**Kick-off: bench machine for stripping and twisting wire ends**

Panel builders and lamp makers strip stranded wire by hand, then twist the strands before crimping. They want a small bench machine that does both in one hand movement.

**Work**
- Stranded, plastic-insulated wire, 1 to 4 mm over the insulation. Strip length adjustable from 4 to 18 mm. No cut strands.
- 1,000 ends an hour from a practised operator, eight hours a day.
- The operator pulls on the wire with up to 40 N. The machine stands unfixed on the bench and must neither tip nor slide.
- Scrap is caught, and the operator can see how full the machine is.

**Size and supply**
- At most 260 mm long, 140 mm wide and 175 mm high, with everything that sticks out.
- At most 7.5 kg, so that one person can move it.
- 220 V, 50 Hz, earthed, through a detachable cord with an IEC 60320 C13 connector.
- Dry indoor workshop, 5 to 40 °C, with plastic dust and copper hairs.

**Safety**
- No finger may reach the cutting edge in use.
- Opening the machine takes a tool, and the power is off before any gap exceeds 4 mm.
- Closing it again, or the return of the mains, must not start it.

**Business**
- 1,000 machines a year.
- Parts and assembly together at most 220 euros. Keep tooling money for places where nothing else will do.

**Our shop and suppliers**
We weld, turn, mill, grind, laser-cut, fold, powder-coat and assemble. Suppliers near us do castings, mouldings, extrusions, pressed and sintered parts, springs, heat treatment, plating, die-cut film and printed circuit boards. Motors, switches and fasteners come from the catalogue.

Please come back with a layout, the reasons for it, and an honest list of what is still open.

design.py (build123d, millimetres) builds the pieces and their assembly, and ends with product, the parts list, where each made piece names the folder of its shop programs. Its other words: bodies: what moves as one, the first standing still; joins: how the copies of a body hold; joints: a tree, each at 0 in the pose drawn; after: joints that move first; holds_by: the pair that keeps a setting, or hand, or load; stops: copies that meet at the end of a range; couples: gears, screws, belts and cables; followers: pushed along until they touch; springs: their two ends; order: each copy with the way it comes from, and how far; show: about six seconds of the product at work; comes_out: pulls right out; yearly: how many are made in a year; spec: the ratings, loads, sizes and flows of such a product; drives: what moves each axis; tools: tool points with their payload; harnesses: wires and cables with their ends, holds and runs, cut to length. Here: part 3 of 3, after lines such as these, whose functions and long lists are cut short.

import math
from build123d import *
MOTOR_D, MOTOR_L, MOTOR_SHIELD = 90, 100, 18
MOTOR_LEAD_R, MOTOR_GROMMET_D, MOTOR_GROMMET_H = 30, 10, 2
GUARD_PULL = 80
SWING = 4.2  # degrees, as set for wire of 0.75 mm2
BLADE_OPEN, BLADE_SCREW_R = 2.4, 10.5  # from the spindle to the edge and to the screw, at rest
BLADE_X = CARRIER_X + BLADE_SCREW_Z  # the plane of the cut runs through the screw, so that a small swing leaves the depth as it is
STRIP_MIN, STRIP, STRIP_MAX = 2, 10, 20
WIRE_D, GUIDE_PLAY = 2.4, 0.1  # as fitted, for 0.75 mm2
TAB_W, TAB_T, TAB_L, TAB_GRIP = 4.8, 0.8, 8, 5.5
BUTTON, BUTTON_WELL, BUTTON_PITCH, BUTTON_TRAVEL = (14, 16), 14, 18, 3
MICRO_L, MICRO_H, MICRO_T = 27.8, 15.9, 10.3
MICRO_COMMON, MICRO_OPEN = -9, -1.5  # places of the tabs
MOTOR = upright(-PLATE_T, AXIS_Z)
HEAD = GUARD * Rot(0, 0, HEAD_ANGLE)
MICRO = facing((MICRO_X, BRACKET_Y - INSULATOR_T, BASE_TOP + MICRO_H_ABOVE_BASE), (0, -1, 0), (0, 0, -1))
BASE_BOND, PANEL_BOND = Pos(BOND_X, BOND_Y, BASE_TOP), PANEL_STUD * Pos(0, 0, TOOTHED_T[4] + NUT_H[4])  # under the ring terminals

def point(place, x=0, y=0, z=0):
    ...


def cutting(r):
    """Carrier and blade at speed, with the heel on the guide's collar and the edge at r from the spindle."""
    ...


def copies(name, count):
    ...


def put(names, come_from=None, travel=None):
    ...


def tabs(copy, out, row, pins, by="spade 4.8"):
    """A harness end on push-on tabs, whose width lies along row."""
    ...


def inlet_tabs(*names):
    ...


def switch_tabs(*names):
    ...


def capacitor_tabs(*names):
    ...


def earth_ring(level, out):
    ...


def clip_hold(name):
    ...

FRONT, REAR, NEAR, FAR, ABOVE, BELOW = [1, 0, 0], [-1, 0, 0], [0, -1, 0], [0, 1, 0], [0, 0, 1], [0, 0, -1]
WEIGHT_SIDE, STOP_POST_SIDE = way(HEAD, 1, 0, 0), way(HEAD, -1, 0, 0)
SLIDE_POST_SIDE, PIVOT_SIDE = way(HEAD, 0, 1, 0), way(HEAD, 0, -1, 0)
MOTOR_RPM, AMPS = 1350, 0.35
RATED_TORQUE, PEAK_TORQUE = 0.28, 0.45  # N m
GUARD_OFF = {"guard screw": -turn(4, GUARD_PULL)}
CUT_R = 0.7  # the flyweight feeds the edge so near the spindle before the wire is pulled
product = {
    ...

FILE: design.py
    # One supply, 220 V 50 Hz 0.35 A, from the inlet. Live: fuse T1A in the inlet, guard interlock, switch, capacitor pole A, main winding.
    # Capacitor pole B feeds the auxiliary winding. Neutral: switch, the windings' common lead.
    # The switch's coil lies across its outputs and holds it in. It drops out when the interlock opens or the mains fail, and only the start button closes it again.
    # Earth: inlet, stud in the base, and a lead each to the motor and the rear panel; front plate and cover through their bare joint faces.
    # The interlock's receptacles are the kind for tabs 0.5 thick, all others for 0.8
    "harnesses": [
        {"name": "Mains", "after": "Cable clip-1",
         "ends": {
             "inlet": inlet_tabs("L", "N"), "switch": switch_tabs("N1"),
             "interlock": tabs("Interlock switch-1", REAR, FAR, {"COM": point(MICRO, MICRO_COMMON, -MICRO_H / 2 - TAB_GRIP, MICRO_T / 2)}),
         },
         "holds": {"clip": clip_hold("mains")},
         "runs": [["inlet", 55, "clip"], ["clip", 48, "switch"], ["clip", 82, "interlock"]],
         "wires": [["L", "inlet.L", "interlock.COM", "0.75 mm2 brown", AMPS], ["N", "inlet.N", "switch.N1", "0.75 mm2 blue", AMPS]]},
        {"name": "Earth", "after": "Cable clip-1",
         "ends": {"inlet": inlet_tabs("E"), "stud": earth_ring(0, REAR)},
         "runs": [["inlet", 55, "stud"]],
         "wires": [["PE", "inlet.E", "stud.1", "0.75 mm2 green-yellow"]]},
        {"name": "Panel earth", "after": "Cable clip-1",
         "ends": {
             "base": {"on": "Base-1", "by": "ring M4", "at": point(BASE_BOND), "out": REAR, "row": ABOVE},
             "panel": {"on": "Panel earth stud-1", "by": "ring M4", "at": point(PANEL_BOND), "out": BELOW, "row": FRONT},
         },
         "runs": [["base", 56, "panel"]],
         "wires": [["PE", "base.1", "panel.1", "0.75 mm2 green-yellow"]]},
        {"name": "Interlock return", "after": "Cable clip-1",
         "ends": {"interlock": tabs("Interlock switch-1", NEAR, ABOVE, {"NO": point(MICRO, (MICRO_L + TAB_L) / 2, MICRO_OPEN, MICRO_T / 2)}, "flag"), "switch": switch_tabs("L1")},
         "runs": [["interlock", 90, "switch"]],
         "wires": [["L guarded", "interlock.NO", "switch.L1", "0.75 mm2 brown", AMPS]]},
        {"name": "Motor feed", "after": "Cable clip-1",
         "ends": {"switch": switch_tabs("L2"), "capacitor": capacitor_tabs("A1")},
         "runs": [["switch", 95, "capacitor"]],
         "wires": [["L motor", "switch.L2", "capacitor.A1", "0.75 mm2 brown", AMPS]]},
        {"name": "Motor", "after": "Cable clip-2",
         "ends": {
             "motor": {"on": "Motor case-1", "by": "lead", "at": point(MOTOR, 0, -MOTOR_LEAD_R, -MOTOR_L - MOTOR_GROMMET_H), "out": REAR, "row": FAR, "pitch": 1.9},
             "switch": switch_tabs("N2"), "capacitor": capacitor_tabs("A2", "B2"), "stud": earth_ring(1, [-0.6, 0.8, 0]) | {"after": "Earth nut-1"},
         },
         "holds": {"clip": clip_hold("motor")},
         "runs": [{"via": ["motor", 60, "clip"], "cover": "sleeve"}, ["clip", 75, "capacitor"], ["clip", 80, "switch"], ["clip", 68, "stud"]],
         "wires": [
             ["N switched", "motor.4", "switch.N2", "0.5 mm2 blue", AMPS], ["L motor", "motor.3", "capacitor.A2", "0.5 mm2 black", AMPS],
             ["Auxiliary", "motor.2", "capacitor.B2", "0.5 mm2 red", AMPS], ["PE", "motor.1", "stud.1", "0.5 mm2 green-yellow"],
         ]},
    ],
    # Plate, motor, bracket, post and flyweight screws take a medium threadlocker, and no others.
    # The blade screw goes in with a dry thread and an oiled shoulder, and is locked on that shoulder with 0.5 N m.
    "order": [
        put("Base-1"),
        put(copies("Foot", 4), BELOW, 20),
        put(copies("Foot screw", 4), BELOW, 30),
        put("Earth stud-1", BELOW, 30),
        put("Capacitor-1", ABOVE, 20),
        put("Capacitor washer-1", ABOVE, 30),
        put("Capacitor screw-1", ABOVE, 30),
        {"group": "interlock", "steps": [
            put("Switch bracket-1"),
            put("Switch insulator-1", NEAR, 30),
            put(["Interlock switch-1", "Interlock plunger-1"], NEAR, 30),
            put(copies("Interlock screw", 2), NEAR, 30),
            put(copies("Interlock washer", 2), FAR, 10),
            put(copies("Interlock nut", 2), FAR, 10),
        ]},
        put("@interlock", ABOVE, 30),
        put(copies("Bracket washer", 2), ABOVE, 60),
        put(copies("Bracket screw", 2), ABOVE, 60),  # tightened before the cover goes on, with the switch set against the guard's peg
        {"group": "rear panel", "steps": [
            put("Rear panel-1"),
            put("Mains inlet-1", REAR, 40),
            put(copies("Inlet screw", 2), REAR, 20),
            put(copies("Inlet washer", 2), FRONT, 35),
            put(copies("Inlet nut", 2), FRONT, 35),
            put(["Switch housing-1", "Start button-1", "Stop button-1"], REAR, 45),
            put("Panel earth stud-1", REAR, 20),
            put("Stud washer-1", FRONT, 35),
            put("Stud nut-1", FRONT, 35),
        ]},
        put("@rear panel", REAR, 40),
        put(["Panel washer-1", "Panel washer-2"], REAR, 20),
        put(["Panel screw-1", "Panel screw-2"], REAR, 20),
        put("Cable clip-1", ABOVE, 15),  # the clips come open, and are closed round the laid wires
        put("Clip washer-1", ABOVE, 15),
        put("Clip screw-1", ABOVE, 15),
        put("Earth washer-1", ABOVE, 15),
        put("Earth nut-1", ABOVE, 15),
        put("Bond washer-1", ABOVE, 15),
        put("Bond screw-1", ABOVE, 15),
        put("Bond washer-2", FRONT, 15),
        put("Bond nut-1", FRONT, 15),
        {"group": "drive", "steps": [
            put("Front plate-1"),
            put(["Motor case-1", "Motor shaft-1"], REAR, 60),
            put(copies("Motor screw", 4), FRONT, 30),
        ]},
        put("@drive", ABOVE, 140),
        put(copies("Plate screw", 3), BELOW, 30),
        put("Cable clip-2", ABOVE, 15),
        put("Clip washer-2", ABOVE, 15),
        put("Clip screw-2", ABOVE, 15),
        put("Earth washer-2", ABOVE, 15),
        put("Earth nut-2", ABOVE, 15),
        {"group": "flyweight", "steps": [put("Flyweight-1"), put(copies("Flyweight pin", 2), REAR, 25)]},
        {"group": "carrier", "steps": [
            put("Blade carrier-1"),
            put("Pivot sleeve-1", REAR, 15),
            put("@flyweight", REAR, 30),
            put(copies("Flyweight screw", 2), REAR, 30),
        ]},
        {"group": "length stop", "steps": [
            put("Slide post-1"),
            put("Length stop-1", REAR, 25),
            put("Stop set screw-1", WEIGHT_SIDE, 10),
        ]},
        {"group": "front disc", "steps": [
            put("Front disc-1"),
            put("Wire guide-1", FRONT, 20),
            put("Guide set screw-1", WEIGHT_SIDE, 30),
        ]},
        {"group": "head", "steps": [
            put("Hub disc-1"),
            put("Pivot pin-1", FRONT, 15),
            put("Stop post-1", FRONT, 45),
            put("@length stop", FRONT, 45),
            put(copies("Post screw", 2), REAR, 25),
            put("@carrier", FRONT, 45),
            put("@front disc", FRONT, 40),
            put("Rim set screw-1", SLIDE_POST_SIDE, 10),
            put("Rim set screw-2", STOP_POST_SIDE, 10),
            put("Rim set screw-3", PIVOT_SIDE, 10),
            put("Counterweight-1", WEIGHT_SIDE, 25),
            put(copies("Counterweight screw", 2), FRONT, 25),
            put("Blade-1", WEIGHT_SIDE, 30),  # it is changed the same way, with the head on the machine and every setting kept
            put("Blade screw-1", SLIDE_POST_SIDE, 40),
            put("Return spring-1", STOP_POST_SIDE, 25),
            put("Plug screw-1", STOP_POST_SIDE, 10),
            put("Depth screw-1", STOP_POST_SIDE, 20),
            put("Lock nut-1", STOP_POST_SIDE, 10),
        ]},
        put("@head", FRONT, 30),
        put("Hub set screw-1", WEIGHT_SIDE, 30),
        put("Hub set screw-2", SLIDE_POST_SIDE, 30),
        *[{"group": f"lug {n}", "steps": [put(f"Cover lug-{n}"), put(f"Lug nut-{n}", FRONT, 25)]} for n in (1, 2)],
        {"group": "cover", "steps": [
            put("Cover-1"),
            *[put(f"@lug {n}", REAR, 30) for n in (1, 2)],
        ]},
        put("@cover", ABOVE, 140),
        put(["Cover screw-1", "Cover screw-2"], NEAR, 20),
        put(["Cover screw-3", "Cover screw-4"], FAR, 20),
        put(["Panel washer-3", "Panel washer-4"], REAR, 20),
        put(["Panel screw-3", "Panel screw-4"], REAR, 20),
        put("Rating plate-1", NEAR, 10),
        {"group": "guard", "steps": [
            put("Guard-1"),
            put("Entry ring-1", FRONT, 10),
            put("Tray wall-1", REAR, 10),
            put(copies("Magnet", 2), REAR, 10),
            put(copies("Interlock peg", 2), REAR, 10),
            put("Guard screw-1", FRONT, GUARD_PULL),
            put("Guard screw clip-1", FAR, 15),
        ]},
        put("@guard", FRONT, GUARD_PULL),  # its screw is turned in over the last of the way, and seated with 1 N m
    ],
    "show": [
        {"move": GUARD_OFF, "seconds": 0.9},
        {"move": {"strip length": STRIP_MAX - STRIP}, "seconds": 0.5},
        {"move": {"guard screw": 0}, "seconds": 0.9},
        {"move": {"power": BUTTON_TRAVEL}, "seconds": 0.2},
        {"move": {"spindle": 360, "blade": SWING, "power": 0}, "seconds": 0.8, "steady": True},
        {"move": {"spindle": 720, **cutting(WIRE_D / 2)}, "seconds": 0.7, "steady": True},
        {"move": {"spindle": 1080, **cutting(CUT_R)}, "seconds": 0.7, "steady": True},
        {"move": {"spindle": 1440, "blade": SWING, "blade swing": 0}, "seconds": 0.7, "steady": True},
        {"move": {"spindle": 1560, "stop": BUTTON_TRAVEL}, "seconds": 0.2, "steady": True},
        {"move": {"spindle": 1800, "blade": 0, "stop": 0}, "seconds": 0.8, "steady": True},
    ],
    "spec": {
        "size": [235, 126, 155], "grams": 6500,
        "volts": 220, "watts": 40,
        "mates": [["Mains inlet-1", "IEC 60320 C14"], ["Front plate-1", "IEC 63 B14 input"], ["Wire guide-1", f"wire {WIRE_D}"]],
        "work": [
            {"drive": "spindle", "by": "motor", "out": "spindle", "travel": 360, "newtons": 50, "rated": round(1000 * RATED_TORQUE)},  # torques in N mm: to cut and twist wire of 4, and the motor's
            {"drive": "strip length", "by": "finger", "out": "strip length", "travel": STRIP_MAX - STRIP_MIN},
        ],
        "loads": [
            {"on": "Blade-1", "newtons": 40, "way": FRONT, "at": point(HEAD, BLADE_OPEN + 1, 0, BLADE_X)},  # the slug is pulled off
            {"joint": "spindle", "newton_metres": PEAK_TORQUE},  # the head is stalled
        ],
    },
}
